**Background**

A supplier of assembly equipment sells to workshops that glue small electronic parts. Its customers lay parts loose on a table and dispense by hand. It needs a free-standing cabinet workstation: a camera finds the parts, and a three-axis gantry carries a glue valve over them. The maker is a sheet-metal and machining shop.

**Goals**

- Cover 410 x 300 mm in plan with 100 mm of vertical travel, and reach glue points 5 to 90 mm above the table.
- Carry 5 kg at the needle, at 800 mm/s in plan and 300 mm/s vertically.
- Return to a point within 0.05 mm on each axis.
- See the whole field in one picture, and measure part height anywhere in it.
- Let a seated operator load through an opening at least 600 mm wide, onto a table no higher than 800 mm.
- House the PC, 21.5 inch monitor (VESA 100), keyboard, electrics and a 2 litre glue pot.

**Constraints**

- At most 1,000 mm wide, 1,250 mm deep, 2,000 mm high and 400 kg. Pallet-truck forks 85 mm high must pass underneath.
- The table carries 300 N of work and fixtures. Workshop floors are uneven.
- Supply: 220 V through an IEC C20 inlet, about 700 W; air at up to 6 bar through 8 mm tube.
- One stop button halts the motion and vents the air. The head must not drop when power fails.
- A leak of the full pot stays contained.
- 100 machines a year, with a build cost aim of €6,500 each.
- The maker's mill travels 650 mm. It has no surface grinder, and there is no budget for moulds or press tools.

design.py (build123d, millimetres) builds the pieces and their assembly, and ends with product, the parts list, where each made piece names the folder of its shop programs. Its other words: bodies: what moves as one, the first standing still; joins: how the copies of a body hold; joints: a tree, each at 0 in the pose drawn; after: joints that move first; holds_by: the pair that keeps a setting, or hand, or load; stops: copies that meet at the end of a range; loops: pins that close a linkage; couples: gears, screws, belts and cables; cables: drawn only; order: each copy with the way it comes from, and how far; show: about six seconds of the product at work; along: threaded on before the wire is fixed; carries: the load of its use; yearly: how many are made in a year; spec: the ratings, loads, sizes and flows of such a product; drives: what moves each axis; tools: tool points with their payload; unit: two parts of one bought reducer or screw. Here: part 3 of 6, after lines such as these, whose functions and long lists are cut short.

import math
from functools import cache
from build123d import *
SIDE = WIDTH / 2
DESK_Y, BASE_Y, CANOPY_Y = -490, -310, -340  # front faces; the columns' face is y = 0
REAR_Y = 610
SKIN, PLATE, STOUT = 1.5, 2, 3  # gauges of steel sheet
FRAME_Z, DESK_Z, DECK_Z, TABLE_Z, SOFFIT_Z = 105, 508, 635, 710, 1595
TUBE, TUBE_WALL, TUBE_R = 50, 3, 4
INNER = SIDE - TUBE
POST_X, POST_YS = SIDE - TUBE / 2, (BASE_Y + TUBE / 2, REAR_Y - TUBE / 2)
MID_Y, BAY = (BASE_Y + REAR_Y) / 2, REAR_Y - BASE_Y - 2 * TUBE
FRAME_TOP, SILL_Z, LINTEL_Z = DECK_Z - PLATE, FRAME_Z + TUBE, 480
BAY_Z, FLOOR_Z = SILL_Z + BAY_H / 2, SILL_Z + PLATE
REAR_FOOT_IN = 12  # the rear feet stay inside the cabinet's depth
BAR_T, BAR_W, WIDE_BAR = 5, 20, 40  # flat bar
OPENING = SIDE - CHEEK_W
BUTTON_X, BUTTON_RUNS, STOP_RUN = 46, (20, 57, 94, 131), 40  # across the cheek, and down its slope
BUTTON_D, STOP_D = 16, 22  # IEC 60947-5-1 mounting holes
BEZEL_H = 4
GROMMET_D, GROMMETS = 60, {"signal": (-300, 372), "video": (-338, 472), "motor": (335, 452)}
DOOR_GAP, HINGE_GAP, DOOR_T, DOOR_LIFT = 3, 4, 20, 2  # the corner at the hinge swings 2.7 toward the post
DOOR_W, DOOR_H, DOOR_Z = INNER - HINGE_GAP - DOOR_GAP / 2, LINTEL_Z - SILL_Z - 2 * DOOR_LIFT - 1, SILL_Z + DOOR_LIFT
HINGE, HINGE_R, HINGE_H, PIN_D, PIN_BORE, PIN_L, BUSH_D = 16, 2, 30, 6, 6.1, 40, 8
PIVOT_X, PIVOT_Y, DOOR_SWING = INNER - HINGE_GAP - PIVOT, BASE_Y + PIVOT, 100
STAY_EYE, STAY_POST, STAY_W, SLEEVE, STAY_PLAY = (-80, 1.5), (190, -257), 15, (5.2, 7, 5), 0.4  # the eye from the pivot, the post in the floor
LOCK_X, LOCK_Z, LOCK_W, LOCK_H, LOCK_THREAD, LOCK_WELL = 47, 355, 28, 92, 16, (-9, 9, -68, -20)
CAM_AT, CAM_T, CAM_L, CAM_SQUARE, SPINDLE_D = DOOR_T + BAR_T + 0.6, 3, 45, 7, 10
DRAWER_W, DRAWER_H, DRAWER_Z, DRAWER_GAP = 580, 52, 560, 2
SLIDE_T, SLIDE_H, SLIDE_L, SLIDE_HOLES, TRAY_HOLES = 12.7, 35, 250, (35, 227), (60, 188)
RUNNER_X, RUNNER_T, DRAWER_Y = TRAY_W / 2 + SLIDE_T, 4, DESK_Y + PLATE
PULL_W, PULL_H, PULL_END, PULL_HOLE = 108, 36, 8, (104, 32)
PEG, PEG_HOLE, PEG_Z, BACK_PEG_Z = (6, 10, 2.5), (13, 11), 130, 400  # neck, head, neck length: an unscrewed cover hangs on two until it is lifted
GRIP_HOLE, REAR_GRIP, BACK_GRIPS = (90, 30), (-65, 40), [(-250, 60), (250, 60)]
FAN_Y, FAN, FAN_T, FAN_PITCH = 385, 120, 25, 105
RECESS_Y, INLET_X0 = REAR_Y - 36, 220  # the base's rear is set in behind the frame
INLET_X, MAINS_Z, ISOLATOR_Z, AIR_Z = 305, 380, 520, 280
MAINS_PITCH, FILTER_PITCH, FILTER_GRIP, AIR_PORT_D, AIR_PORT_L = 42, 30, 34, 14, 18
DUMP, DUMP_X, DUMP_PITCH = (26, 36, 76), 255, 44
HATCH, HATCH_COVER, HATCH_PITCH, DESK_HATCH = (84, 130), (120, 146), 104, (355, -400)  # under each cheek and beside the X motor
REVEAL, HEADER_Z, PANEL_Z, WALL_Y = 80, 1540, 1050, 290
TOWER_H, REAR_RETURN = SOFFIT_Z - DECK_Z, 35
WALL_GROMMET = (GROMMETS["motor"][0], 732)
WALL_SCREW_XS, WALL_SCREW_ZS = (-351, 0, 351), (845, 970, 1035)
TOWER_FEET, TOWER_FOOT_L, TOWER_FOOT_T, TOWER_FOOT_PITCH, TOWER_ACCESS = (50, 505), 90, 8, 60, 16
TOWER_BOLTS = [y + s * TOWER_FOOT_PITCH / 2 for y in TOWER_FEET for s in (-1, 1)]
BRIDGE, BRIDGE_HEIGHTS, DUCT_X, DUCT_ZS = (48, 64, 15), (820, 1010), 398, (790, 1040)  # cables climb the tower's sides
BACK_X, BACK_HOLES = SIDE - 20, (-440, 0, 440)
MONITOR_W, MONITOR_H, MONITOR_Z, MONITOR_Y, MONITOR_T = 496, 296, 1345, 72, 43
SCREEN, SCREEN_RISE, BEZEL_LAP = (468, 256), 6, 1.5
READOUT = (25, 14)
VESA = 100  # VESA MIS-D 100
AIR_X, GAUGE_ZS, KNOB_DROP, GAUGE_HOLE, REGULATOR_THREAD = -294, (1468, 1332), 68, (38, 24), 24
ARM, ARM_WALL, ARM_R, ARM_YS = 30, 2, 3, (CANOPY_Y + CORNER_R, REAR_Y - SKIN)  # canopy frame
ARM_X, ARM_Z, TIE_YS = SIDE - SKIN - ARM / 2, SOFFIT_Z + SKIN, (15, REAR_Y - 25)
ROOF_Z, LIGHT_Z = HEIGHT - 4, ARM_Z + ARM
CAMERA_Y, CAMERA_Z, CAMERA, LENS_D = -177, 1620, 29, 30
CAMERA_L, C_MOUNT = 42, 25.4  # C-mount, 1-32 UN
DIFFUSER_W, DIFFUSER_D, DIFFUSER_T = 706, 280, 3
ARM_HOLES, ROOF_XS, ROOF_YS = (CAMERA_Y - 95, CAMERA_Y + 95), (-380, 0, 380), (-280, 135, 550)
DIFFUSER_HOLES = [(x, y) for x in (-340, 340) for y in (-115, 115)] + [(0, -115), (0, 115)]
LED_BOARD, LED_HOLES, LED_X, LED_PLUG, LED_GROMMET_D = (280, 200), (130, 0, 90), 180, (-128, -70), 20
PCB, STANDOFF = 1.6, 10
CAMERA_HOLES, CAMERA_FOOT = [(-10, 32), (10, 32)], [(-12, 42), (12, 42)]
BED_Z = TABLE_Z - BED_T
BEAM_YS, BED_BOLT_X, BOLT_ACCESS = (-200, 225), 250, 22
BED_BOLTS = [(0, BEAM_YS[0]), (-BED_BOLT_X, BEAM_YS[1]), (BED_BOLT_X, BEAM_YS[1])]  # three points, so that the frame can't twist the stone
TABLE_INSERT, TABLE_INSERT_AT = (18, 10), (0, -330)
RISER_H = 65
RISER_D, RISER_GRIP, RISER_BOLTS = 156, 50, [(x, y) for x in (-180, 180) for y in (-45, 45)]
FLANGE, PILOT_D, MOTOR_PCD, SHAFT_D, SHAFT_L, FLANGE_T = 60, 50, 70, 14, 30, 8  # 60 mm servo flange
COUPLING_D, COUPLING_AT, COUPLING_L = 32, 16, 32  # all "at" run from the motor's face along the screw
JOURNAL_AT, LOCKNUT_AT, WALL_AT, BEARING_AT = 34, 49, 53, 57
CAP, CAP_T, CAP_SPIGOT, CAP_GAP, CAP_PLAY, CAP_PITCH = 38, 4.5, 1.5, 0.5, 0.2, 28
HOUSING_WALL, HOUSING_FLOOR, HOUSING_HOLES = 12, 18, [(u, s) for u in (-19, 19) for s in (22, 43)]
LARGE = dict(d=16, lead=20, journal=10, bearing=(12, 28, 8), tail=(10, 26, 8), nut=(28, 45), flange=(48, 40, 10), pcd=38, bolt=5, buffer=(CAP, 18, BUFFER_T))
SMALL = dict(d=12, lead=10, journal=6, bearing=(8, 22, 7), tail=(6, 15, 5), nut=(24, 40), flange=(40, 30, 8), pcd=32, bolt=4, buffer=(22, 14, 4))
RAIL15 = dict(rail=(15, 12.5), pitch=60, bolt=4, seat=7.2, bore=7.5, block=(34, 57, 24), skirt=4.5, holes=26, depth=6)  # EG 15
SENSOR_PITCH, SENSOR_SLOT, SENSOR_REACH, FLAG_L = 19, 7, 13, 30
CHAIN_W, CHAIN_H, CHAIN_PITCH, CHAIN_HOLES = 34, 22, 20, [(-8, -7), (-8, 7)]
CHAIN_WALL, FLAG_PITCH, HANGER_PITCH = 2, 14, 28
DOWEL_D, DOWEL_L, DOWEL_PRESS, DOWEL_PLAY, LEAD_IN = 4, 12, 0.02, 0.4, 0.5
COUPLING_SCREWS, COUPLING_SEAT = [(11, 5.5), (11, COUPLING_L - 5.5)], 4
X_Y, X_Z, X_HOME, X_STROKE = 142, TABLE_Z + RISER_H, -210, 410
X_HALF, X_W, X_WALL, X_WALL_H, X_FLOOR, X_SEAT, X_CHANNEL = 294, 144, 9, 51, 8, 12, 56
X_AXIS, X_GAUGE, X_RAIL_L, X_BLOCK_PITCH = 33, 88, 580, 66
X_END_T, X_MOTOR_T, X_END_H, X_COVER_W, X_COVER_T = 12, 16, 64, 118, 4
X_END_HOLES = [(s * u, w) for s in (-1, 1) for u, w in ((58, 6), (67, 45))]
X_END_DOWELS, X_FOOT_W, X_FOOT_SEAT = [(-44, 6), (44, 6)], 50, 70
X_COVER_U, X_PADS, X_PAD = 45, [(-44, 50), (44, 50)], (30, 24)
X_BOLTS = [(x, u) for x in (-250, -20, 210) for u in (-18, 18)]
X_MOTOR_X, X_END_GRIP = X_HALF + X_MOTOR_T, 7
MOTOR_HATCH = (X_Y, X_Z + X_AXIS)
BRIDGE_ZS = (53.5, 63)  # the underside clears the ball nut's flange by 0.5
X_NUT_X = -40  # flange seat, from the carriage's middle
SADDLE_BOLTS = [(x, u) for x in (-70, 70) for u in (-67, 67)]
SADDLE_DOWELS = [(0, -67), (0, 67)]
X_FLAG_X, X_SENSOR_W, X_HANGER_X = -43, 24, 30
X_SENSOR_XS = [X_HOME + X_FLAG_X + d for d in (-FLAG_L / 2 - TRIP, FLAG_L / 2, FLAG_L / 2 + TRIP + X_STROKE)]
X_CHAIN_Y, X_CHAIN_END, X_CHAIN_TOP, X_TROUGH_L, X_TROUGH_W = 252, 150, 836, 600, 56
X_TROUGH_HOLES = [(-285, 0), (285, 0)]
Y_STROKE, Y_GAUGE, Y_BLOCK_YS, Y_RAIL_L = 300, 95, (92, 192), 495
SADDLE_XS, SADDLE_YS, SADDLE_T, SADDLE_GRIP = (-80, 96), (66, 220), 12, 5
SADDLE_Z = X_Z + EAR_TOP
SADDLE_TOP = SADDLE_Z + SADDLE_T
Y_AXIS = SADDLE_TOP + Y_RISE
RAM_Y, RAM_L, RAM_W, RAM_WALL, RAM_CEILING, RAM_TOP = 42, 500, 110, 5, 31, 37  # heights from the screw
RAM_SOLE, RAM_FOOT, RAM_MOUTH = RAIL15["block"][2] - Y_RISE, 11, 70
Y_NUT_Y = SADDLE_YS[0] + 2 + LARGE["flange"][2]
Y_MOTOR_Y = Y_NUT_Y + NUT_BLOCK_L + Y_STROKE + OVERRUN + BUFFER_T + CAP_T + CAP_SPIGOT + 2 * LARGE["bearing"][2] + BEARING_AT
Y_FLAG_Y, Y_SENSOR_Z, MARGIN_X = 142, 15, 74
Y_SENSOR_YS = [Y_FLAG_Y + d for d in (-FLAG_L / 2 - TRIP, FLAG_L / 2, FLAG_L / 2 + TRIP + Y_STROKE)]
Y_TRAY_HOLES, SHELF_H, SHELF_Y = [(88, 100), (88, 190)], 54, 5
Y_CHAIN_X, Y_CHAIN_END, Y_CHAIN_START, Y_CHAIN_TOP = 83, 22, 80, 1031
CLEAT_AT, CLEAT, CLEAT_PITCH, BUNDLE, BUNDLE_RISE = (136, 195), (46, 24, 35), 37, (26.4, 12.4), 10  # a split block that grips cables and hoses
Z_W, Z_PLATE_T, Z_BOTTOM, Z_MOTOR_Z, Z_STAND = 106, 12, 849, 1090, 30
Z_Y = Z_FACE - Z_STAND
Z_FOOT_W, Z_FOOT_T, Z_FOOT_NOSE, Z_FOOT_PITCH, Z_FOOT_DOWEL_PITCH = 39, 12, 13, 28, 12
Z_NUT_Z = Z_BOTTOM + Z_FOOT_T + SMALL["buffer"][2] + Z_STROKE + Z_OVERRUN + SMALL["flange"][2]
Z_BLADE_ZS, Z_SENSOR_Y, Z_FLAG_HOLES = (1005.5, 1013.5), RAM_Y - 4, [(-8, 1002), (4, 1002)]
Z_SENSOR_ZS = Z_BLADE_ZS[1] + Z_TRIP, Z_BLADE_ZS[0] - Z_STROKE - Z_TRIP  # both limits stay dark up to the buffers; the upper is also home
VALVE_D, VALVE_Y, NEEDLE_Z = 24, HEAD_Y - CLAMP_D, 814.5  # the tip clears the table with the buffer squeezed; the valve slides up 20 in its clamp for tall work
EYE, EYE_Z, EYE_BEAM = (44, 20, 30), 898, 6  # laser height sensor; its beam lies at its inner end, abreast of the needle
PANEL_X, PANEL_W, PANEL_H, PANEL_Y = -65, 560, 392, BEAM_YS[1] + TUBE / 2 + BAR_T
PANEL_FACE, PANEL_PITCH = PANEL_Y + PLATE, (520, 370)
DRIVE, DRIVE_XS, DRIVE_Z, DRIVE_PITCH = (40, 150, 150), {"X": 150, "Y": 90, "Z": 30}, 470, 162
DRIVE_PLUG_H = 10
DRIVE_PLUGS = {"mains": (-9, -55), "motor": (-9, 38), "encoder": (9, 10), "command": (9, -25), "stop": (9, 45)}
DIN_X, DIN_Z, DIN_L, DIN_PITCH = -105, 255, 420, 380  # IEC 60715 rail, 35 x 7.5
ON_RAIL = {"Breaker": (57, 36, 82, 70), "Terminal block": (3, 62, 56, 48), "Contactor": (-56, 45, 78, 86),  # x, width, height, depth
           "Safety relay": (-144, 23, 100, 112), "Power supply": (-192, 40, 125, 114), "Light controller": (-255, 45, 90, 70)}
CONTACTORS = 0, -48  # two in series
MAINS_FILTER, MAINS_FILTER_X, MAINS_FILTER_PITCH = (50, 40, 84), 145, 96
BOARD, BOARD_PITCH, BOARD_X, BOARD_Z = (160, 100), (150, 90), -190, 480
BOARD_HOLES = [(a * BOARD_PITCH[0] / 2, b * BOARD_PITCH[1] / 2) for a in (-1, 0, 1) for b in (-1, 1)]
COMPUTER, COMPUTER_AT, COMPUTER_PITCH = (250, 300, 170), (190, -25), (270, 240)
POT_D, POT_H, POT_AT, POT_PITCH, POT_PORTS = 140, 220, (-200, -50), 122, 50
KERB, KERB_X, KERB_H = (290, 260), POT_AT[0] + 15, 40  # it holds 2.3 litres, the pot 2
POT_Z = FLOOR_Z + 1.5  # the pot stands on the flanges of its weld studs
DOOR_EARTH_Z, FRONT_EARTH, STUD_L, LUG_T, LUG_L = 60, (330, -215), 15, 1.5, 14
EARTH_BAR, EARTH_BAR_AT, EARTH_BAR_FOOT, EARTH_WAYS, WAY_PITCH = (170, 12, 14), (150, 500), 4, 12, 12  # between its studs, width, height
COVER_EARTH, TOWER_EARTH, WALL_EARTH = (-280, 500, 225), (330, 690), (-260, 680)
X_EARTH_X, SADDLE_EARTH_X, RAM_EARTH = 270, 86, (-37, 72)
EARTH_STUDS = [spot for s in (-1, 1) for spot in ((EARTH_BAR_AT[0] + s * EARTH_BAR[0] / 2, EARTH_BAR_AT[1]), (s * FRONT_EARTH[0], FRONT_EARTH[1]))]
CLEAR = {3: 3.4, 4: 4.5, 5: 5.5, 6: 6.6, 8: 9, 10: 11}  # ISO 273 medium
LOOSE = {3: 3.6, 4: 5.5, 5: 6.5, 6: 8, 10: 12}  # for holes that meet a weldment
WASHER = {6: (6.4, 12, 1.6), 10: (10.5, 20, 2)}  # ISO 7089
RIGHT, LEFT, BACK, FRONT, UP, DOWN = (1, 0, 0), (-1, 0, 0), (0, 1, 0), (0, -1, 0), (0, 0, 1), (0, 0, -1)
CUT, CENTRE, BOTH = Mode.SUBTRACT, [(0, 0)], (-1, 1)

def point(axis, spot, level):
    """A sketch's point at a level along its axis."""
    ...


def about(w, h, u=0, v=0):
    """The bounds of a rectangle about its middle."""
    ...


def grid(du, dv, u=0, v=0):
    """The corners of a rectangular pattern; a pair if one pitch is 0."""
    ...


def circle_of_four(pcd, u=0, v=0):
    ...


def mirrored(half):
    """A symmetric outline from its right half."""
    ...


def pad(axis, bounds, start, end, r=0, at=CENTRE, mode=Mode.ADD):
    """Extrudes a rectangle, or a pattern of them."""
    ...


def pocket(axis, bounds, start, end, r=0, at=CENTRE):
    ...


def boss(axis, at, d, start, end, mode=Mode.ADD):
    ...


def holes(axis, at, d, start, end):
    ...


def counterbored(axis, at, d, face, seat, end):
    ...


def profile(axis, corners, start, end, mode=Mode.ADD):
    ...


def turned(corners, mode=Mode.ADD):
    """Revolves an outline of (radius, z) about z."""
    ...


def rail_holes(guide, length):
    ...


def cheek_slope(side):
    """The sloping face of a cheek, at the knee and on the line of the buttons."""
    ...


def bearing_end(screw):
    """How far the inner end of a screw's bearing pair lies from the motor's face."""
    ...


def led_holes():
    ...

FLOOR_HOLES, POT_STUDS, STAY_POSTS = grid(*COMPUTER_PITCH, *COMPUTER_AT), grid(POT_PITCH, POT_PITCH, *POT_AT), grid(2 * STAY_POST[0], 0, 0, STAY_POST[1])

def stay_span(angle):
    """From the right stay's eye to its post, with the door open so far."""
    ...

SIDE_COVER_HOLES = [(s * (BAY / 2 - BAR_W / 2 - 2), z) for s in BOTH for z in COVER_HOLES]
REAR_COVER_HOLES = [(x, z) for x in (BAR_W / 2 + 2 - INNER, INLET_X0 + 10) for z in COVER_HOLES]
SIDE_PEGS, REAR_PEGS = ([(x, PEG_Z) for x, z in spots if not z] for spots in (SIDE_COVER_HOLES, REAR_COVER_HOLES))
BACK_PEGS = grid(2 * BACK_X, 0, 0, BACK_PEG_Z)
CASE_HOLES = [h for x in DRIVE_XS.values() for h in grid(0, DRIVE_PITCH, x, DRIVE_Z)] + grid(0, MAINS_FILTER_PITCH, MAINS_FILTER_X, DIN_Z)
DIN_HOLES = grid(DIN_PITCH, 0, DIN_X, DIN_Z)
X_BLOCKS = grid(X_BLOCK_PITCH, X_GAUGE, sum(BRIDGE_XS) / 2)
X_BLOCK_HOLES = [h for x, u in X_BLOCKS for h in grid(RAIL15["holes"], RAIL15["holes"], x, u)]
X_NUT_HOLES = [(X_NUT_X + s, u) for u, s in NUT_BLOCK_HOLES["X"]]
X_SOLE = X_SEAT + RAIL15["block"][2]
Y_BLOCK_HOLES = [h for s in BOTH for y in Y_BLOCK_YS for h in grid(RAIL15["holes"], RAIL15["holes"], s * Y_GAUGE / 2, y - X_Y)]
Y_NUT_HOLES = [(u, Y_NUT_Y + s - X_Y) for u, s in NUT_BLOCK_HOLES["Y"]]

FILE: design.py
def make_pull():
    w = PULL_W / 2 - PULL_END
    h, inside = PULL_H / 2, PULL_HOLE[1] / 2 - 0.2
    with BuildPart() as p:
        profile("x", [(-1.5, -h), (0, -h), (0, -inside), (14, -inside, 3), (14, inside, 3), (0, inside), (0, h), (-1.5, h), (-1.5, 6), (0.5, 6), (0.5, inside - 1.5),
                      (12.5, inside - 1.5, 2), (12.5, 1.5 - inside, 8), (-1.5, 1.5 - inside)], -w, w)
        pad("x", (9, 13, -7, -5), -w, w, 0.8)  # rib
    return p.part


@cache
def make_pull_end():
    x, edge = PULL_W / 2 - PULL_END, PULL_HOLE[0] / 2 - 0.1
    with BuildPart() as p:
        pad("y", (x, PULL_W / 2, -PULL_H / 2, PULL_H / 2), -2, 0, 1)
        profile("z", [(x, 0), (edge, 0), (edge, PLATE), (edge + 0.6, PLATE), (edge, PLATE + 4), (edge, 14), (x, 14)], 0.2 - PULL_HOLE[1] / 2, PULL_HOLE[1] / 2 - 0.2)
    return p.part


@cache
def make_cover_grip():
    w, h = (size / 2 - 0.1 for size in GRIP_HOLE)
    with BuildPart() as p:
        pad("y", about(2 * w + 8, 2 * h + 8), 0, 2, 4)
        pad("y", about(2 * w, 2 * h), -16, 0, 1)
        profile("z", mirrored([(w, -SKIN), (w + 0.6, -SKIN), (w, -SKIN - 4)]), -8, 8)  # barbs
        pocket("y", about(2 * w - 3, 2 * h - 3), -14.5, 2, 2)
    return p.part


@cache
def make_slide_channel():
    with BuildPart() as p:
        pad("y", (-SLIDE_T + 2, 0, -SLIDE_H / 2, SLIDE_H / 2), 1, SLIDE_L, 2)
        pocket("y", (-SLIDE_T + 3.2, -1.2, 1.2 - SLIDE_H / 2, SLIDE_H / 2 - 1.2), 1, SLIDE_L)
        pocket("y", (-SLIDE_T, -2, -10.2, 10.2), 1, SLIDE_L)
        holes("x", [(y, 0) for y in SLIDE_HOLES], CLEAR[4], -2, 0)
    return p.part


@cache
def make_slide_bar():
    with BuildPart() as p:
        pad("y", (-SLIDE_T, -4, -10, 10), 1, SLIDE_L - 2)
        pad("y", (-SLIDE_T + 3.3, -4, 1.3 - SLIDE_H / 2, SLIDE_H / 2 - 1.3), 1, SLIDE_L - 2)
        holes("x", [(y, 0) for y in TRAY_HOLES], 4, -SLIDE_T, 0)
    return p.part


def make_keyboard():
    with BuildPart() as p:
        pad("z", about(16, 16), 14, 19, at=[(19 * (i - 7), 19 * (k - 2)) for i in range(15) for k in range(5)])
        pad("z", about(305, 120), 0, 14, 6)
    return p.part


def make_mouse():
    with BuildPart() as p:
        pad("z", about(58, 100), 0, 30, 26)
        fillet(p.faces().sort_by(Axis.Z)[-1].edges(), 18)
    return p.part


# ---------------------------------------------------------------- Bought: controls, electrics and air
@cache
def make_push_button():
    with BuildPart() as p:
        turned([(0, -26), (7, -26), (7, -14), (BUTTON_D / 2, -14), (BUTTON_D / 2, 0), (10.5, 0), (9, 1.8), (7, 1.8), (7, 0.8), (6.3, 0.8), (6.3, 2), (0, 2)])
    return p.part


def make_stop_switch():
    with BuildPart() as p:
        turned([(0, -42), (10, -42), (10, -14), (STOP_D / 2, -14), (STOP_D / 2, BEZEL_H), (15, BEZEL_H), (15, 8), (11, 13), (0, 13)])
    return p.part


def make_stop_bezel():
    with BuildPart() as p:
        boss("z", CENTRE, 31, 0, BEZEL_H)
        holes("z", CENTRE, STOP_D, 0, BEZEL_H)
        with PolarLocations(15.9, 24):
            Cylinder(1, 3 * BEZEL_H, mode=CUT)
    return p.part


def make_stop_button():
    with BuildPart() as p:
        turned([(0, 13), (8, 13), (8, 20), (14.5, 28), (14.5, 36, 3), (0, 37)])
    return p.part


def make_monitor():
    with BuildPart() as p:
        pad("y", about(MONITOR_W, MONITOR_H), 0, REVEAL - MONITOR_Y - 1, 4)
        chamfer(p.faces().sort_by(Axis.Y)[0].edges(), 1.5)
        pad("y", about(MONITOR_W - 14, MONITOR_H - 14), 2, 20, 4)
        pad("y", about(300, 190), 20, MONITOR_T, 20)
        pocket("y", about(*SCREEN, 0, SCREEN_RISE), 0, 4)
        pocket("y", about(*(v + 4 * BEZEL_LAP for v in SCREEN), 0, SCREEN_RISE), 2.5, 4)
        holes("y", grid(VESA, VESA), 4, MONITOR_T - 10, MONITOR_T)
    return p.part


def make_screen():
    with BuildPart() as p:
        pad("y", about(*(v + 2 * BEZEL_LAP for v in SCREEN), 0, SCREEN_RISE), 2.5, 4)
    return p.part


@cache
def make_pressure_gauge():
    w, h = GAUGE_HOLE[0] / 2 - 0.1, GAUGE_HOLE[1] / 2 - 0.1
    with BuildPart() as p:
        pad("y", about(44, 30), -5, 0, 2)
        profile("z", mirrored([(w, 0), (w, SKIN), (w + 0.6, SKIN), (w, SKIN + 4), (w, 30)]), -h, h)
        pocket("y", about(*READOUT), -5, -4)
        pocket("y", about(READOUT[0] + 3, READOUT[1] + 3), -4, -2.5)
    return p.part


@cache
def make_gauge_readout():
    with BuildPart() as p:
        pad("y", about(READOUT[0] + 3, READOUT[1] + 3), -4, -2.5)
    return p.part


@cache
def make_regulator():
    """The panel's back lies on z = 0, and the knob stands toward +z."""
    with BuildPart() as p:
        pad("z", about(36, 36), -42, 0, 4)
        turned([(0, 0), (REGULATOR_THREAD / 2, 0), (REGULATOR_THREAD / 2, 9), (8, 9), (8, 11), (11, 11), (10.5, 26, 2), (5, 26), (5, 25), (0, 25)])
        with PolarLocations(11.4, 12), Locations((0, 0, 19)):
            Cylinder(1.2, 12, mode=CUT)
    return p.part


def make_camera():
    with BuildPart() as p:
        pad("z", about(CAMERA, CAMERA), 0, CAMERA_L, 2)
        holes("z", CENTRE, C_MOUNT, 0, 6)
        holes("y", CAMERA_HOLES, 3, CAMERA / 2 - 5, CAMERA / 2)
    return p.part


def make_lens():
    r = LENS_D / 2
    with BuildPart() as p:
        turned([(0, 4), (C_MOUNT / 2, 4), (C_MOUNT / 2, 0), (r - 1, 0), (r - 1, -10), (r, -10), (r, -20), (r - 1, -20), (r - 1, -24), (r, -24), (r, -41, 1), (r - 3, -41), (r - 4, -38), (0, -38)])
    return p.part


@cache
def make_fan():
    with BuildPart() as p:
        pad("z", about(FAN, FAN), 0, FAN_T, 6)
        holes("z", CENTRE, FAN - 5, 0, FAN_T)
        boss("z", CENTRE, 42, 0, FAN_T - 2)
        pad("z", about(FAN - 2, 4), 0, 3)
        pad("z", about(4, FAN - 2), 0, 3)
        with PolarLocations(37, 7), Locations((0, 0, 13)):
            Box(38, 22, 1.2, rotation=(40, 0, 0))
        holes("z", grid(FAN_PITCH, FAN_PITCH), 4.3, 0, FAN_T)
    return p.part


def eared_case(size, pitch):
    """A case on the backplate (y = 0), with a screw ear above and below."""
    w, d, h = size
    pad("y", about(w, h), 0, d, 2)
    pad("y", about(w - 8, pitch + 10), 0, PLATE, 3)
    holes("y", grid(0, pitch), CLEAR[4], 0, PLATE)


@cache
def make_servo_drive():
    w, d, h = DRIVE
    with BuildPart() as p:
        eared_case(DRIVE, DRIVE_PITCH)
        pocket("z", (w / 2 - 10, w / 2, 0, 5), -h / 2, h / 2, at=[(0, 12 + 9 * k) for k in range(7)])  # heat sink
        pad("y", about(14, 20), d, d + DRIVE_PLUG_H, 1, DRIVE_PLUGS.values())
        pocket("y", about(28, 10, 0, h / 2 - 10), d - 1, d)
    return p.part


def make_mains_filter():
    with BuildPart() as p:
        eared_case(MAINS_FILTER, MAINS_FILTER_PITCH)
    return p.part


def make_mounting_rail():
    with BuildPart() as p:
        profile("x", [(0, -13.5), (6.5, -13.5), (6.5, -17.5), (7.5, -17.5), (7.5, -12.5), (1, -12.5), (1, 12.5), (7.5, 12.5), (7.5, 17.5), (6.5, 17.5), (6.5, 13.5), (0, 13.5)], -DIN_L / 2, DIN_L / 2)
        holes("y", grid(DIN_PITCH, 0), CLEAR[4] + 0.5, 0, 1)
    return p.part


def make_rail_device(name):
    _, w, h, d = ON_RAIL[name]
    with BuildPart() as p:
        profile("x", [(3, -h / 2), (d - 14, -h / 2), (d - 14, -22), (d, -22), (d, 22), (d - 14, 22), (d - 14, h / 2), (3, h / 2),
                      (3, 17.6), (6.4, 17), (6.4, 17.6), (7.5, 17.6), (7.5, -17.6), (6.4, -17.6), (6.4, -17), (3, -17.6)], -w / 2, w / 2)
        poles = int(w // 11)
        holes("y", [(11 * (k - (poles - 1) / 2), s * (h / 4 + 11)) for k in range(poles) for s in BOTH], 4.4, d - 18, d - 14)  # terminal screws
    return p.part


def make_computer():
    w, d, h = COMPUTER
    with BuildPart() as p:
        pad("y", (-w / 2, w / 2, 0, h), -d / 2, d / 2, 3)
        pad("z", about(COMPUTER_PITCH[0] + 16, d - 20), 0, PLATE, 4)
        holes("z", grid(*COMPUTER_PITCH), LOOSE[4], 0, PLATE)
        pocket("y", about(4, 110, 0, h / 2), -d / 2, 2 - d / 2, 2, [(10 * k - 105, 0) for k in range(12)])
        pocket("y", about(80, 26, 70, h - 40), -d / 2, 1 - d / 2)
        boss("y", [(70, 50)], 16, -d / 2 - 2, -d / 2)
    return p.part


def make_mains_inlet():
    with BuildPart() as p:
        pad("y", about(52, 32), 0, 3, 6)
        pad("y", about(31.5, 24.5), -24, 0, 2)
        pocket("y", about(28, 21), -16, 3, 3)
        pad("y", about(5, 2), -16, -2, at=[(-6.5, -4), (6.5, -4), (0, 4)])
        holes("y", grid(MAINS_PITCH, 0), CLEAR[3], 0, 3)
    return p.part


def make_isolator():
    """The panel's back lies on z = 0, and the knob stands toward +z."""
    with BuildPart() as p:
        pad("z", about(46, 46), -48, 0, 3)
        boss("z", CENTRE, STOP_D, 0, 10)
        boss("z", CENTRE, 20, 10, 16)
        pad("z", about(6, 19), 16, 30, 2)
    return p.part


def make_air_filter():
    """It hangs outside the inlet panel, under the mains inlet; its outlet passes through the panel."""
    with BuildPart() as p:
        pad("y", about(42, 36), 0, 36, 3)
        for d, start, end in ((32, -90, -18), (10, -102, -90), (22, 18, 32)):  # bowl, drain, shut-off knob
            boss("z", [(0, 18)], d, start, end)
        boss("x", [(18, 0)], AIR_PORT_D, -21 - AIR_PORT_L, -21)
        boss("y", CENTRE, AIR_PORT_D, -AIR_PORT_L, 0)
        holes("x", [(18, 0)], 8, -21 - AIR_PORT_L, -23)  # push-in, 8 mm tube
        holes("y", CENTRE, 8, -AIR_PORT_L, -2)
        counterbored("y", grid(FILTER_PITCH, 0), 4, 36, FILTER_GRIP, 0)
    return p.part


def make_dump_valve():
    """It stands inside the inlet panel, with its coil on top and its silencer below."""
    w, d, h = DUMP
    with BuildPart() as p:
        pad("y", about(w, h), -d, 0, 2)
        boss("z", [(0, -d / 2)], 14, -h / 2 - 22, -h / 2)
        holes("y", grid(0, DUMP_PITCH), 4, -8, 0)
    return p.part


def make_pressure_pot():
    r = POT_D / 2
    with BuildPart() as p:
        pad("z", about(POT_D + 4, POT_D + 4), 0, PLATE, 8)
        turned([(0, 0), (r, 0), (r, POT_H - 22), (r + 8, POT_H - 22), (r + 8, POT_H, 2), (0, POT_H)])
        boss("z", grid(POT_D - 10, 0) + grid(0, POT_D - 10), 22, POT_H, POT_H + 18)  # lid knobs
        boss("z", grid(POT_PORTS, 0), 12, POT_H, POT_H + 18)
        boss("z", [(0, 30)], 16, POT_H, POT_H + 40)  # relief valve
        boss("z", [(0, 30)], 8, POT_H, POT_H + 50)  # its bleed knob
        boss("z", [(0, -30)], 10, POT_H, POT_H + 22)
        boss("y", [(0, POT_H + 36)], 36, -40, -20)  # gauge
        holes("z", grid(POT_PITCH, POT_PITCH), CLEAR[5], 0, PLATE)
    return p.part


# ---------------------------------------------------------------- Places
def seat(origin, z=UP, y=None):
    """A place whose z, and if it matters y, point the given ways."""
    y = y or (UP if not z[2] else BACK)
    return Location(Plane(origin, x_dir=Vector(y).cross(Vector(z)), z_dir=z))


def seats(axis, spots, level, z, y=None, origin=(0, 0, 0)):
    return [Pos(origin) * seat(point(axis, spot, level), z, y) for spot in spots]


def along(base, *levels, spots=CENTRE, z=UP):
    return [base * seat((*spot, level), z) for level in levels for spot in spots]


def toward(s):
    return (s, 0, 0)


def drive_train(name, line, screw, shoulder, plugs):
    """What stands and what turns on one ball screw, placed from its motor's face."""
    pair = along(line, BEARING_AT, BEARING_AT + screw["bearing"][2])
    cap, hub = line * Pos(0, 0, bearing_end(screw)), line * Pos(0, 0, COUPLING_AT)
    fixed = {"motor": [seat(line.position, tuple(line.z_axis.direction), plugs)], "bearing outer ring": pair, "tail bearing outer ring": along(line, shoulder),
             "motor screw": along(line, -FLANGE_T, spots=circle_of_four(MOTOR_PCD), z=DOWN), "bearing cap": [cap],
             "cap screw": along(cap, CAP_SPIGOT + CAP_T, spots=grid(CAP_PITCH, CAP_PITCH))}
    turning = {"motor shaft": [line], "coupling": [hub], "coupling screw": [hub * s for s in seats("y", COUPLING_SCREWS, COUPLING_SEAT, BACK)],
               "ball screw": [line], "lock nut": along(line, LOCKNUT_AT), "bearing inner ring": pair,
               "tail bearing inner ring": along(line, shoulder), "circlip": along(line, shoulder + screw["tail"][2])}
    return [{f"{name} {piece}": places for piece, places in group.items()} for group in (fixed, turning)]


def ears(sensors):
    return [s for sensor in sensors for s in along(sensor, 3, spots=grid(SENSOR_PITCH, 0))]


MODULE, CARRIAGE, SADDLE, RAM, HEAD = (0, X_Y, X_Z), (X_HOME, X_Y, X_Z), (X_HOME, X_Y, SADDLE_Z), (X_HOME, RAM_Y, Y_AXIS), (X_HOME, 0, 0)
X_LINE, Y_LINE, Z_LINE = seat((X_MOTOR_X, X_Y, X_Z + X_AXIS), LEFT, UP), seat((X_HOME, Y_MOTOR_Y, Y_AXIS), FRONT, DOWN), seat((X_HOME, Z_Y, Z_MOTOR_Z), DOWN, FRONT)
X_SHOULDER, Y_SHOULDER, Z_SHOULDER = X_MOTOR_X + X_HALF + 1, Y_MOTOR_Y - RAM_Y + 1, Z_MOTOR_Z - Z_BOTTOM - Z_FOOT_T + 2
X_FIXED, X_TURNING = drive_train("X", X_LINE, LARGE, X_SHOULDER, BACK)
Y_FIXED, Y_TURNING = drive_train("Y", Y_LINE, LARGE, Y_SHOULDER, UP)
Z_FIXED, Z_TURNING = drive_train("Z", Z_LINE, SMALL, Z_SHOULDER, BACK)
X_NUT, Y_NUT, Z_NUT = seat((X_HOME + X_NUT_X, X_Y, X_Z + X_AXIS), RIGHT, DOWN), seat((X_HOME, Y_NUT_Y, Y_AXIS), BACK, UP), seat((X_HOME, Z_Y, Z_NUT_Z))
X_SENSORS = seats("y", [(x, X_SENSOR_W) for x in X_SENSOR_XS], X_W / 2, BACK, UP, MODULE)
Y_SENSORS = seats("x", [(y, Y_AXIS + Y_SENSOR_Z) for y in Y_SENSOR_YS], X_HOME - RAM_W / 2, LEFT, DOWN)
Z_SENSORS = seats("x", [(Z_SENSOR_Y, z) for z in Z_SENSOR_ZS], X_HOME + Z_W / 2, RIGHT, FRONT)
X_CHAIN = seat((X_CHAIN_END, X_CHAIN_Y, TABLE_Z + SKIN), UP, FRONT), seat((X_HOME + X_HANGER_X, X_CHAIN_Y, X_CHAIN_TOP), DOWN, BACK)
Y_CHAIN = seat((X_HOME + Y_CHAIN_X, Y_CHAIN_END, SADDLE_TOP + SHELF_H), UP, LEFT), seat((X_HOME + Y_CHAIN_X, RAM_Y + Y_CHAIN_START, Y_CHAIN_TOP - CHAIN_H), UP, LEFT)
X_LINKS, Y_LINKS = (7, 2), (1, 4)
CHEEKS = {s: Pos(s * OPENING, 0, DECK_Z) for s in BOTH}
BUTTONS = [CHEEKS[s] * cheek_slope(s) * Pos(0, -run) for s, runs in ((-1, BUTTON_RUNS), (1, BUTTON_RUNS[-1:])) for run in runs]
STOP = CHEEKS[1] * cheek_slope(1) * Pos(0, -STOP_RUN)
SIDE_COVERS = [seat((s * SIDE, MID_Y, BAY_Z), (0, 0, -s), toward(s)) for s in BOTH]
FEET = [(s * (POST_X - inset), y - inset) for s in BOTH for y, inset in zip(POST_YS, (0, REAR_FOOT_IN))]
REAR_COVER, TOWER_BACK = Pos(0, RECESS_Y + SKIN, BAY_Z), Pos(0, REAR_Y + SKIN, DECK_Z + TOWER_H / 2)
HUNG = *[(c, [(x, -s * z) for x, z in SIDE_PEGS], CENTRE) for c, s in zip(SIDE_COVERS, BOTH)], (REAR_COVER, REAR_PEGS, [REAR_GRIP]), (TOWER_BACK, BACK_PEGS, BACK_GRIPS)
LIGHTS = (0, CAMERA_Y, LIGHT_Z)
LED_BOARDS = [Pos(LIGHTS) * seat((s * LED_X, 0, SKIN - STANDOFF), DOWN, (0, -s, 0)) for s in BOTH]
INTERFACE = seat((BOARD_X, PANEL_Y + STANDOFF, BOARD_Z), BACK, UP)
KNOBS = [(AIR_X, z - KNOB_DROP) for z in GAUGE_ZS]

RAIL_ZS, INLET_Y = (FRAME_Z + TUBE / 2, FRAME_TOP - TUBE / 2), RECESS_Y - PLATE
HATCHES = [*seats("z", grid(2 * DESK_HATCH[0], 0, 0, DESK_HATCH[1]), DESK_Z, DOWN), seat((SIDE, *MOTOR_HATCH), RIGHT, BACK)]
PANEL_EARTHS = [*[seat((s * (SIDE - SKIN), *COVER_EARTH[1:]), toward(-s)) for s in BOTH], seat((COVER_EARTH[0], RECESS_Y, COVER_EARTH[2]), FRONT),
                seat((SKIN - SIDE, *TOWER_EARTH), RIGHT), seat(point("y", WALL_EARTH, WALL_Y + SKIN), BACK), seat(point("y", WALL_EARTH, REAR_Y), FRONT)]
AXIS_EARTHS = {"X": seat((X_EARTH_X, X_Y + X_W / 2, X_Z + X_SENSOR_W), BACK, RIGHT),
               "Saddle": seat((X_HOME + SADDLE_EARTH_X, SADDLE_YS[1], SADDLE_Z + SADDLE_T / 2), BACK, DOWN),
               "Ram": seat((X_HOME + RAM_EARTH[0], RAM_EARTH[1], Y_AXIS + RAM_TOP), UP, RIGHT)}
EYES = {s: (X_HOME + s * Z_W / 2, VALVE_Y, EYE_Z) for s in BOTH}  # one height sensor on each side of the needle


def earthed(name):
    """A screw that holds nothing but its earth lug, on a spot that is masked from the anodising."""
    return {"Earth lug": [AXIS_EARTHS[name]], "Earth screw": along(AXIS_EARTHS[name], LUG_T)}


def washered(name, d, places):
    return {f"{name} washer": places, f"{name} bolt": [place * Pos(0, 0, WASHER[d][2]) for place in places]}


def stay_eye(s):
    return s * (PIVOT_X + STAY_EYE[0]), PIVOT_Y + STAY_EYE[1]


def stay_pivots(spots, z, sheet):
    """A stud through a sheet, with a sleeve that its nut clamps; the stay runs on the sleeve."""
    return {"Stay stud": seats("z", spots, z, UP), "Stay sleeve": seats("z", spots, z + sheet, UP), "Stay nut": seats("z", spots, z + sheet + SLEEVE[2], UP)}


def stay_places(s):
    span = stay_span(0)
    return {"Door stay": [Location(Plane((*stay_eye(s), DOOR_Z + SKIN), x_dir=(s * span.X, span.Y, 0)))]}


def door_places(name, s):
    pivot, lock = (s * PIVOT_X, PIVOT_Y), Pos(s * LOCK_X, BASE_Y, LOCK_Z)
    hinges = DOOR_Z + HINGE_H / 2, DOOR_Z + DOOR_H - HINGE_H / 2
    stud = seat((s * FRONT_EARTH[0], BASE_Y + SKIN, DOOR_Z + DOOR_EARTH_Z), BACK)
    return {f"{name} door": [Pos(*pivot, DOOR_Z)], "Hinge block": [Pos(*pivot, z) for z in hinges],
            "Hinge pin": [seat((*pivot, hinges[0] + HINGE_H / 2), DOWN), seat((*pivot, hinges[1] - HINGE_H / 2))],
            "Hinge set screw": seats("y", [(pivot[0], z) for z in hinges], PIVOT_Y + PIN_D / 2 + 5, BACK),
            "Lock case": [lock], "Lock nut": [lock * seat((0, SKIN, 0), BACK)], "Door earth stud": [stud], "Door earth nut": along(stud, 1.5),
            **stay_pivots([stay_eye(s)], DOOR_Z, SKIN)}


def latch_places(s):
    return {"Lock handle": [Pos(s * LOCK_X, BASE_Y, LOCK_Z)], "Lock cam": [seat((s * LOCK_X, BASE_Y + CAM_AT, LOCK_Z), (0, 0, s))],
            "Cam screw": [seat((s * LOCK_X, BASE_Y + CAM_AT + CAM_T, LOCK_Z), BACK)]}


PLACES = {
    "frame": {
        "Post": [Pos(s * POST_X, y, FRAME_Z) for s in BOTH for y in POST_YS],
        "Front foot plate": [Pos(s * POST_X, POST_YS[0], FRAME_Z) * Rot(0, 0, 225 + 45 * s) for s in BOTH],
        "Rear foot plate": [Pos(s * POST_X, POST_YS[1], FRAME_Z) * Rot(0, 0, 45 - 45 * s) for s in BOTH],
        "Door rail": [Pos(0, POST_YS[0], RAIL_ZS[0]), seat((0, POST_YS[0], LINTEL_Z + TUBE / 2), DOWN)],
        "Cross rail": [Pos(0, POST_YS[1], RAIL_ZS[0]), *[Pos(0, y, RAIL_ZS[1]) for y in POST_YS]],
        "Side rail": [Pos(s * POST_X, MID_Y, RAIL_ZS[0]) for s in BOTH],
        "Top rail": [Pos(s * POST_X, MID_Y, RAIL_ZS[1]) for s in BOTH],
        "Bed beam": [Pos(0, y, RAIL_ZS[1]) for y in BEAM_YS],
        "Cabinet floor": [Pos(0, MID_Y, SILL_Z)],
        "Pot kerb": [Pos(KERB_X, POT_AT[1], FLOOR_Z) * Rot(0, 0, turn) for turn in (0, 180)],
        "Mullion": [Pos(0, BASE_Y + DOOR_T + BAR_T / 2, SILL_Z)],
        "Panel upright": [Pos(PANEL_X + s * PANEL_PITCH[0] / 2, PANEL_Y - BAR_T / 2, BAY_Z) for s in BOTH],
        "Cover strip": [*[c * seat((s * (BAY - BAR_W) / 2, -SKIN - BAR_T / 2, 0), (0, 0, -s)) for c in SIDE_COVERS for s in BOTH], Pos(BAR_W / 2 - INNER, RECESS_Y - BAR_T / 2, BAY_Z)],
        "Inlet panel": [Pos(INLET_X, RECESS_Y, BAY_Z)],
        "Deck": [Pos(0, 0, DECK_Z)],
        "Desk band": [Pos(0, DESK_Y, DESK_Z)],
        "Desk floor": [Pos(0, DESK_Y, DESK_Z)],
        "Drawer runner": [Pos(s * (RUNNER_X + RUNNER_T / 2), DRAWER_Y, DRAWER_Z) for s in BOTH],
        **{f"{name} {piece}": [CHEEKS[s]] for name, s in (("Left", -1), ("Right", 1)) for piece in ("cheek wall", "cheek top", "tower side")},
        "Earth stud": seats("z", EARTH_STUDS, SILL_Z, UP),
        "Earth bar": [Pos(*EARTH_BAR_AT, FLOOR_Z)],
        "Earth nut": [Pos(x, y, FLOOR_Z + EARTH_BAR_FOOT * (y == EARTH_BAR_AT[1])) for x, y in EARTH_STUDS],
        "Panel earth stud": PANEL_EARTHS,
        "Panel earth nut": [stud * Pos(0, 0, 1.5) for stud in PANEL_EARTHS],
        **stay_pivots(STAY_POSTS, SILL_Z, PLATE),
        "Hatch cover": HATCHES,
        "Hatch screw": [p for at in HATCHES for p in along(at, SKIN, spots=grid(HATCH_PITCH, 0))],
        "Hatch clinch nut": [p for at in HATCHES for p in along(at, -SKIN, spots=grid(HATCH_PITCH, 0), z=DOWN)],
        "Levelling foot": seats("z", FEET, 0, UP),
        "Foot pad": seats("z", FEET, 0, UP),
        "Bed pad": seats("z", BED_BOLTS, DECK_Z, UP),
        "Granite bed": [Pos(0, 0, BED_Z)],
        "Table insert": [Pos(*TABLE_INSERT_AT, TABLE_Z)],
        **washered("Bed", 10, seats("z", BED_BOLTS, FRAME_TOP - TUBE_WALL, DOWN)),
        "Granite riser": [Pos(0, X_Y, TABLE_Z)],
        **washered("Riser", 10, seats("z", RISER_BOLTS, RISER_GRIP - RISER_H, UP, origin=MODULE)),
        "Deck grommet": seats("z", GROMMETS.values(), FRAME_TOP, UP),
        "Hinge bush": seats("z", grid(2 * PIVOT_X, 0, 0, PIVOT_Y), SILL_Z, UP) + seats("z", grid(2 * PIVOT_X, 0, 0, PIVOT_Y), LINTEL_Z, DOWN),
        "Slide channel": [seat((s * RUNNER_X, DRAWER_Y, DRAWER_Z), (0, 0, s)) for s in BOTH],
        "Slide screw": [seat((s * (RUNNER_X - 1.2), DRAWER_Y + y, DRAWER_Z), toward(-s)) for s in BOTH for y in SLIDE_HOLES],
        "Side cover": SIDE_COVERS,
        "Side cover screw": [c * s for c in SIDE_COVERS for s in seats("y", SIDE_COVER_HOLES, 0, BACK)],
        "Fan": [c * seat((FAN_Y - MID_Y, -SKIN, 0), FRONT) for c in SIDE_COVERS],
        "Fan screw": [c * s for c in SIDE_COVERS for s in seats("y", grid(FAN_PITCH, FAN_PITCH, FAN_Y - MID_Y), 0, BACK)],
        "Fan nut": [c * s for c in SIDE_COVERS for s in seats("y", grid(FAN_PITCH, FAN_PITCH, FAN_Y - MID_Y), -SKIN - FAN_T, FRONT)],
        "Rear cover": [REAR_COVER],
        "Cover peg": [c * s for c, pegs, _ in HUNG for s in seats("y", pegs, -SKIN, BACK)],
        "Cover grip": [c * Pos(x, 0, z) for c, _, grips in HUNG for x, z in grips],
        "Rear cover screw": seats("y", REAR_COVER_HOLES, RECESS_Y + SKIN, BACK, origin=(0, 0, BAY_Z)),
        "Push button": BUTTONS,
        "Button nut": [b * seat((0, 0, -SKIN), DOWN) for b in BUTTONS],
        "Emergency stop switch": [STOP],
        "Emergency stop button": [STOP],
        "Emergency stop bezel": [STOP],
        "Stop nut": along(STOP, -SKIN, z=DOWN),
        "Backplate": [Pos(PANEL_X, PANEL_Y, BAY_Z)],
        "Backplate screw": seats("y", grid(*PANEL_PITCH, PANEL_X, BAY_Z), PANEL_FACE, BACK),
        "Servo drive": [Pos(x, PANEL_FACE, DRIVE_Z) for x in DRIVE_XS.values()],
        "Mains filter": [Pos(MAINS_FILTER_X, PANEL_FACE, DIN_Z)],
        "Mounting rail": [Pos(DIN_X, PANEL_FACE, DIN_Z)],
        "Panel screw": seats("y", CASE_HOLES, PANEL_FACE + PLATE, BACK) + seats("y", DIN_HOLES, PANEL_FACE + 1, BACK),
        "Panel clinch nut": seats("y", CASE_HOLES + DIN_HOLES, PANEL_Y, FRONT),
        **{name: [Pos(size[0] + dx, PANEL_FACE, DIN_Z) for dx in (CONTACTORS if name == "Contactor" else [0])] for name, size in ON_RAIL.items()},
        "Interface board": [INTERFACE],
        "Board standoff": along(INTERFACE, -STANDOFF, spots=BOARD_HOLES),
        "Board screw": along(INTERFACE, PCB, spots=BOARD_HOLES),
        "Computer": [Pos(*COMPUTER_AT, FLOOR_Z)],
        "Pressure pot": [Pos(*POT_AT, POT_Z)],
        "Pot stud": seats("z", POT_STUDS, FLOOR_Z, UP),
        "Pot nut": seats("z", POT_STUDS, POT_Z + PLATE, UP),
        "Floor screw": seats("z", FLOOR_HOLES, FLOOR_Z + PLATE, UP),
        "Floor clinch nut": seats("z", FLOOR_HOLES, SILL_Z, DOWN),
        "Rear clinch nut": seats("y", REAR_COVER_HOLES[3:] + REAR_PEGS[1:] + grid(FILTER_PITCH, 0, INLET_X, AIR_Z - BAY_Z), INLET_Y, FRONT, origin=(0, 0, BAY_Z)),
        "Inlet clinch nut": seats("y", grid(MAINS_PITCH, 0, INLET_X, MAINS_Z), INLET_Y, FRONT),
        "Mains inlet": [Pos(INLET_X, RECESS_Y, MAINS_Z)],
        "Inlet screw": seats("y", grid(MAINS_PITCH, 0, INLET_X, MAINS_Z), RECESS_Y + 3, BACK),
        "Main switch": [seat((INLET_X, INLET_Y, ISOLATOR_Z), BACK)],
        "Main switch nut": [seat((INLET_X, RECESS_Y, ISOLATOR_Z), BACK)],
        "Air filter": [Pos(INLET_X, RECESS_Y, AIR_Z)],
        "Air filter screw": seats("y", grid(FILTER_PITCH, 0, INLET_X, AIR_Z), RECESS_Y + FILTER_GRIP, BACK),
        "Dump valve": [Pos(DUMP_X, INLET_Y, AIR_Z)],
        "Dump valve screw": seats("y", grid(0, DUMP_PITCH, DUMP_X, AIR_Z), RECESS_Y, BACK),
        "Monitor panel": [Pos(0, 0, MONITOR_Z)],
        "Monitor bracket": [Pos(0, REVEAL + SKIN, MONITOR_Z)],
        "Tower foot": [Pos(s * POST_X, y, DECK_Z) * Rot(0, 0, 90 - 90 * s) for s in BOTH for y in TOWER_FEET],
        **washered("Tower", 6, seats("z", [(s * POST_X, y) for s in BOTH for y in TOWER_BOLTS], FRAME_TOP - TUBE_WALL, DOWN)),
        "Cable bridge": [seat((s * (SIDE - SKIN), GROMMETS[name][1], z), (0, 0, -s)) for name, s in (("signal", -1), ("video", -1), ("motor", 1)) for z in BRIDGE_HEIGHTS],
        "Wall bar": [Pos(0, WALL_Y + SKIN + BAR_T / 2, z) for z in WALL_SCREW_ZS],
        "Rear wall": [Pos(0, WALL_Y, DECK_Z)],
        "Wall screw": seats("y", [(x, z) for x in WALL_SCREW_XS for z in WALL_SCREW_ZS], WALL_Y, FRONT),
        "Tower grommet": [seat(point("y", WALL_GROMMET, WALL_Y), BACK), Pos(*GROMMETS["video"], SOFFIT_Z)],
        "Tower back": [TOWER_BACK],
        "Tower clinch nut": [seat((s * BACK_X, REAR_Y - SKIN, DECK_Z + TOWER_H / 2 + z), FRONT) for s in BOTH for z in (*BACK_HOLES, BACK_PEG_Z)],
        "Tower back screw": [seat((s * BACK_X, REAR_Y + SKIN, DECK_Z + TOWER_H / 2 + z), BACK) for s in BOTH for z in BACK_HOLES],
        "Soffit": [Pos(0, 0, SOFFIT_Z)],
        "Canopy band": [Pos(0, 0, SOFFIT_Z)],
        "Canopy back": [Pos(0, REAR_Y, SOFFIT_Z)],
        "Canopy arm": [Pos(s * ARM_X, 0, ARM_Z + ARM / 2) for s in BOTH],
        "Roof bar": [Pos(0, y, ROOF_Z - ARM / 2) for y in ROOF_YS],
        "Canopy tie": [Pos(0, y, ARM_Z + ARM / 2) for y in TIE_YS],
        "Roof": [Pos(0, 0, ROOF_Z)],
        "Roof screw": [Pos(x, y, ROOF_Z + SKIN) for x in ROOF_XS for y in ROOF_YS],
        "Roof rivet nut": [Pos(x, y, ROOF_Z) for y in ROOF_YS for x in ROOF_XS],
        "Light rivet nut": [Pos(s * ARM_X, y, LIGHT_Z) for s in BOTH for y in ARM_HOLES],
        "Monitor": [Pos(0, MONITOR_Y, MONITOR_Z)],
        "Monitor screen": [Pos(0, MONITOR_Y, MONITOR_Z)],
        "Monitor screw": seats("y", grid(VESA, VESA, 0, MONITOR_Z), MONITOR_Y + MONITOR_T + PLATE, BACK),
        "Pressure gauge": [Pos(AIR_X, REVEAL, z) for z in GAUGE_ZS],
        "Gauge readout": [Pos(AIR_X, REVEAL, z) for z in GAUGE_ZS],
        "Regulator": seats("y", KNOBS, REVEAL + SKIN, FRONT),
        "Regulator nut": seats("y", KNOBS, REVEAL, FRONT),
        "Light tray": [Pos(LIGHTS)],
        "Light tray screw": [Pos(s * ARM_X, y, LIGHT_Z + SKIN) for s in BOTH for y in ARM_HOLES],
        "Light grommet": [b * seat((*LED_PLUG, SKIN - STANDOFF), DOWN) for b in LED_BOARDS],
        "LED board": LED_BOARDS,
        "LED standoff": [s for b in LED_BOARDS for s in along(b, -STANDOFF, spots=led_holes())],
        "LED board screw": [s for b in LED_BOARDS for s in along(b, PCB, spots=led_holes())],
        "Diffuser pillar": seats("z", DIFFUSER_HOLES, -ARM, UP, origin=LIGHTS),
        "Pillar screw": seats("z", DIFFUSER_HOLES, SKIN, UP, origin=LIGHTS),
        "Diffuser": [Pos(0, CAMERA_Y, ARM_Z)],
        "Diffuser screw": seats("z", DIFFUSER_HOLES, -ARM - DIFFUSER_T, DOWN, origin=LIGHTS),
        "Camera bracket": [Pos(0, CAMERA_Y, LIGHT_Z + SKIN)],
        "Camera clinch nut": seats("z", CAMERA_FOOT, 0, DOWN, origin=LIGHTS),
        "Camera bracket screw": seats("z", CAMERA_FOOT, SKIN + PLATE, UP, origin=LIGHTS),
        "Camera": [Pos(0, CAMERA_Y, CAMERA_Z)],
        "Lens": [Pos(0, CAMERA_Y, CAMERA_Z)],
        "Camera screw": seats("y", CAMERA_HOLES, CAMERA / 2 + PLATE, BACK, origin=(0, CAMERA_Y, CAMERA_Z)),
        "X base": [Pos(MODULE)],
        "X base bolt": seats("z", X_BOLTS, X_FLOOR - 2, UP, origin=MODULE),
        "X rail": seats("z", grid(0, X_GAUGE), X_SEAT, UP, origin=MODULE),
        "X rail screw": seats("z", [(x, s * X_GAUGE / 2) for x in rail_holes(RAIL15, X_RAIL_L) for s in BOTH], X_SEAT + RAIL15["seat"], UP, origin=MODULE),
        "X drive housing": [X_LINE],
        "X housing screw": [X_LINE * s for s in seats("y", HOUSING_HOLES, -HOUSING_FLOOR, BACK)],
        "X end plate": [Pos(-X_HALF, X_Y, X_Z)],
        "X end dowel": seats("x", X_END_DOWELS, -X_HALF - DOWEL_L / 2, RIGHT, origin=MODULE),
        "X end screw": [p for s in BOTH for p in seats("x", X_END_HOLES, s * (X_HALF + X_END_GRIP), toward(s), origin=MODULE)],
        "X buffer": [p for s in BOTH for p in seats("x", X_PADS, s * X_HALF, toward(-s), origin=MODULE)],
        "X cover": [Pos(0, X_Y, X_Z + X_END_H)],
        "X cover screw": seats("z", grid(2 * X_HALF + X_END_T, 2 * X_COVER_U), X_END_H + X_COVER_T, UP, origin=MODULE),
        "X sensor": X_SENSORS,
        "X sensor screw": ears(X_SENSORS),
        "X chain trough": [Pos(0, X_CHAIN_Y, TABLE_Z)],
        "X trough screw": seats("z", X_TROUGH_HOLES, SKIN, UP, origin=(0, X_CHAIN_Y, TABLE_Z)),
        "X chain fixed end": [X_CHAIN[0]],
        "X fixed end screw": along(X_CHAIN[0], CHAIN_WALL, spots=CHAIN_HOLES),
        **earthed("X"), **X_FIXED},
    "X rotor": X_TURNING,
    "carriage": {
        "X guide block": [Pos(CARRIAGE) * seat((x, u, X_SEAT), UP, BACK if x > 0 else FRONT) for x, u in X_BLOCKS],
        "X carriage": [Pos(CARRIAGE)],
        "X block screw": seats("z", X_BLOCK_HOLES, X_SOLE + 20, UP, origin=CARRIAGE),
        "X ball nut": [X_NUT],
        "X nut block": [X_NUT],
        "X nut screw": along(X_NUT, -LARGE["flange"][2], spots=circle_of_four(LARGE["pcd"]), z=DOWN),
        "X nut block screw": seats("z", X_NUT_HOLES, BRIDGE_ZS[1] - 5.5, UP, origin=CARRIAGE),
        "Saddle": [Pos(SADDLE)],
        "Saddle dowel": seats("z", SADDLE_DOWELS, -DOWEL_L / 2, UP, origin=SADDLE),
        "Saddle screw": seats("z", SADDLE_BOLTS, SADDLE_GRIP, UP, origin=SADDLE),
        "Y guide block": [seat((X_HOME + s * Y_GAUGE / 2, y, Y_AXIS + RAM_SOLE), DOWN, RIGHT) for s in BOTH for y in Y_BLOCK_YS],
        "Y block screw": seats("z", Y_BLOCK_HOLES, 5, DOWN, origin=SADDLE),
        "Y ball nut": [Y_NUT],
        "Y nut block": [Y_NUT],
        "Y nut screw": along(Y_NUT, -LARGE["flange"][2], spots=circle_of_four(LARGE["pcd"]), z=DOWN),
        "Y nut block screw": seats("z", Y_NUT_HOLES, 5.5, DOWN, origin=SADDLE),
        "X flag": [Pos(X_HOME + X_FLAG_X, SADDLE_YS[1], SADDLE_Z + SADDLE_T / 2)],
        "X flag screw": seats("y", grid(FLAG_PITCH, 0, X_HOME + X_FLAG_X, SADDLE_Z + SADDLE_T / 2), SADDLE_YS[1] + SKIN, BACK),
        "X chain hanger": [Pos(X_HOME + X_HANGER_X, SADDLE_YS[1], SADDLE_Z + SADDLE_T / 2)],
        "X hanger screw": seats("y", grid(HANGER_PITCH, 0, X_HOME + X_HANGER_X, SADDLE_Z + SADDLE_T / 2), SADDLE_YS[1] + PLATE, BACK),
        "X chain moving end": [X_CHAIN[1]],
        "X moving end screw": along(X_CHAIN[1], CHAIN_WALL, spots=CHAIN_HOLES),
        "X hanger clinch nut": along(X_CHAIN[1], -PLATE, spots=CHAIN_HOLES, z=DOWN),
        "Y flag": [Pos(X_HOME - MARGIN_X, Y_FLAG_Y, SADDLE_TOP)],
        "Y flag screw": seats("z", grid(0, FLAG_PITCH, X_HOME - MARGIN_X, Y_FLAG_Y), SADDLE_TOP + SKIN, UP),
        "Y chain tray": [Pos(X_HOME, 0, SADDLE_TOP)],
        "Y tray screw": seats("z", Y_TRAY_HOLES, SADDLE_TOP + PLATE, UP, origin=HEAD),
        "Cable cleat": seats("z", [CLEAT_AT], SADDLE_TOP + PLATE, UP, origin=HEAD),
        "Cleat screw": seats("z", grid(CLEAT_PITCH, 0, *CLEAT_AT), SADDLE_TOP + PLATE + CLEAT[2] - 5, UP, origin=HEAD),
        "Cleat clinch nut": seats("z", grid(CLEAT_PITCH, 0, *CLEAT_AT), SADDLE_TOP, DOWN, origin=HEAD),
        **earthed("Saddle"),
        "Y chain fixed end": [Y_CHAIN[0]],
        "Y tray clinch nut": along(Y_CHAIN[0], -PLATE, spots=CHAIN_HOLES, z=DOWN),
        "Y fixed end screw": along(Y_CHAIN[0], CHAIN_WALL, spots=CHAIN_HOLES)},
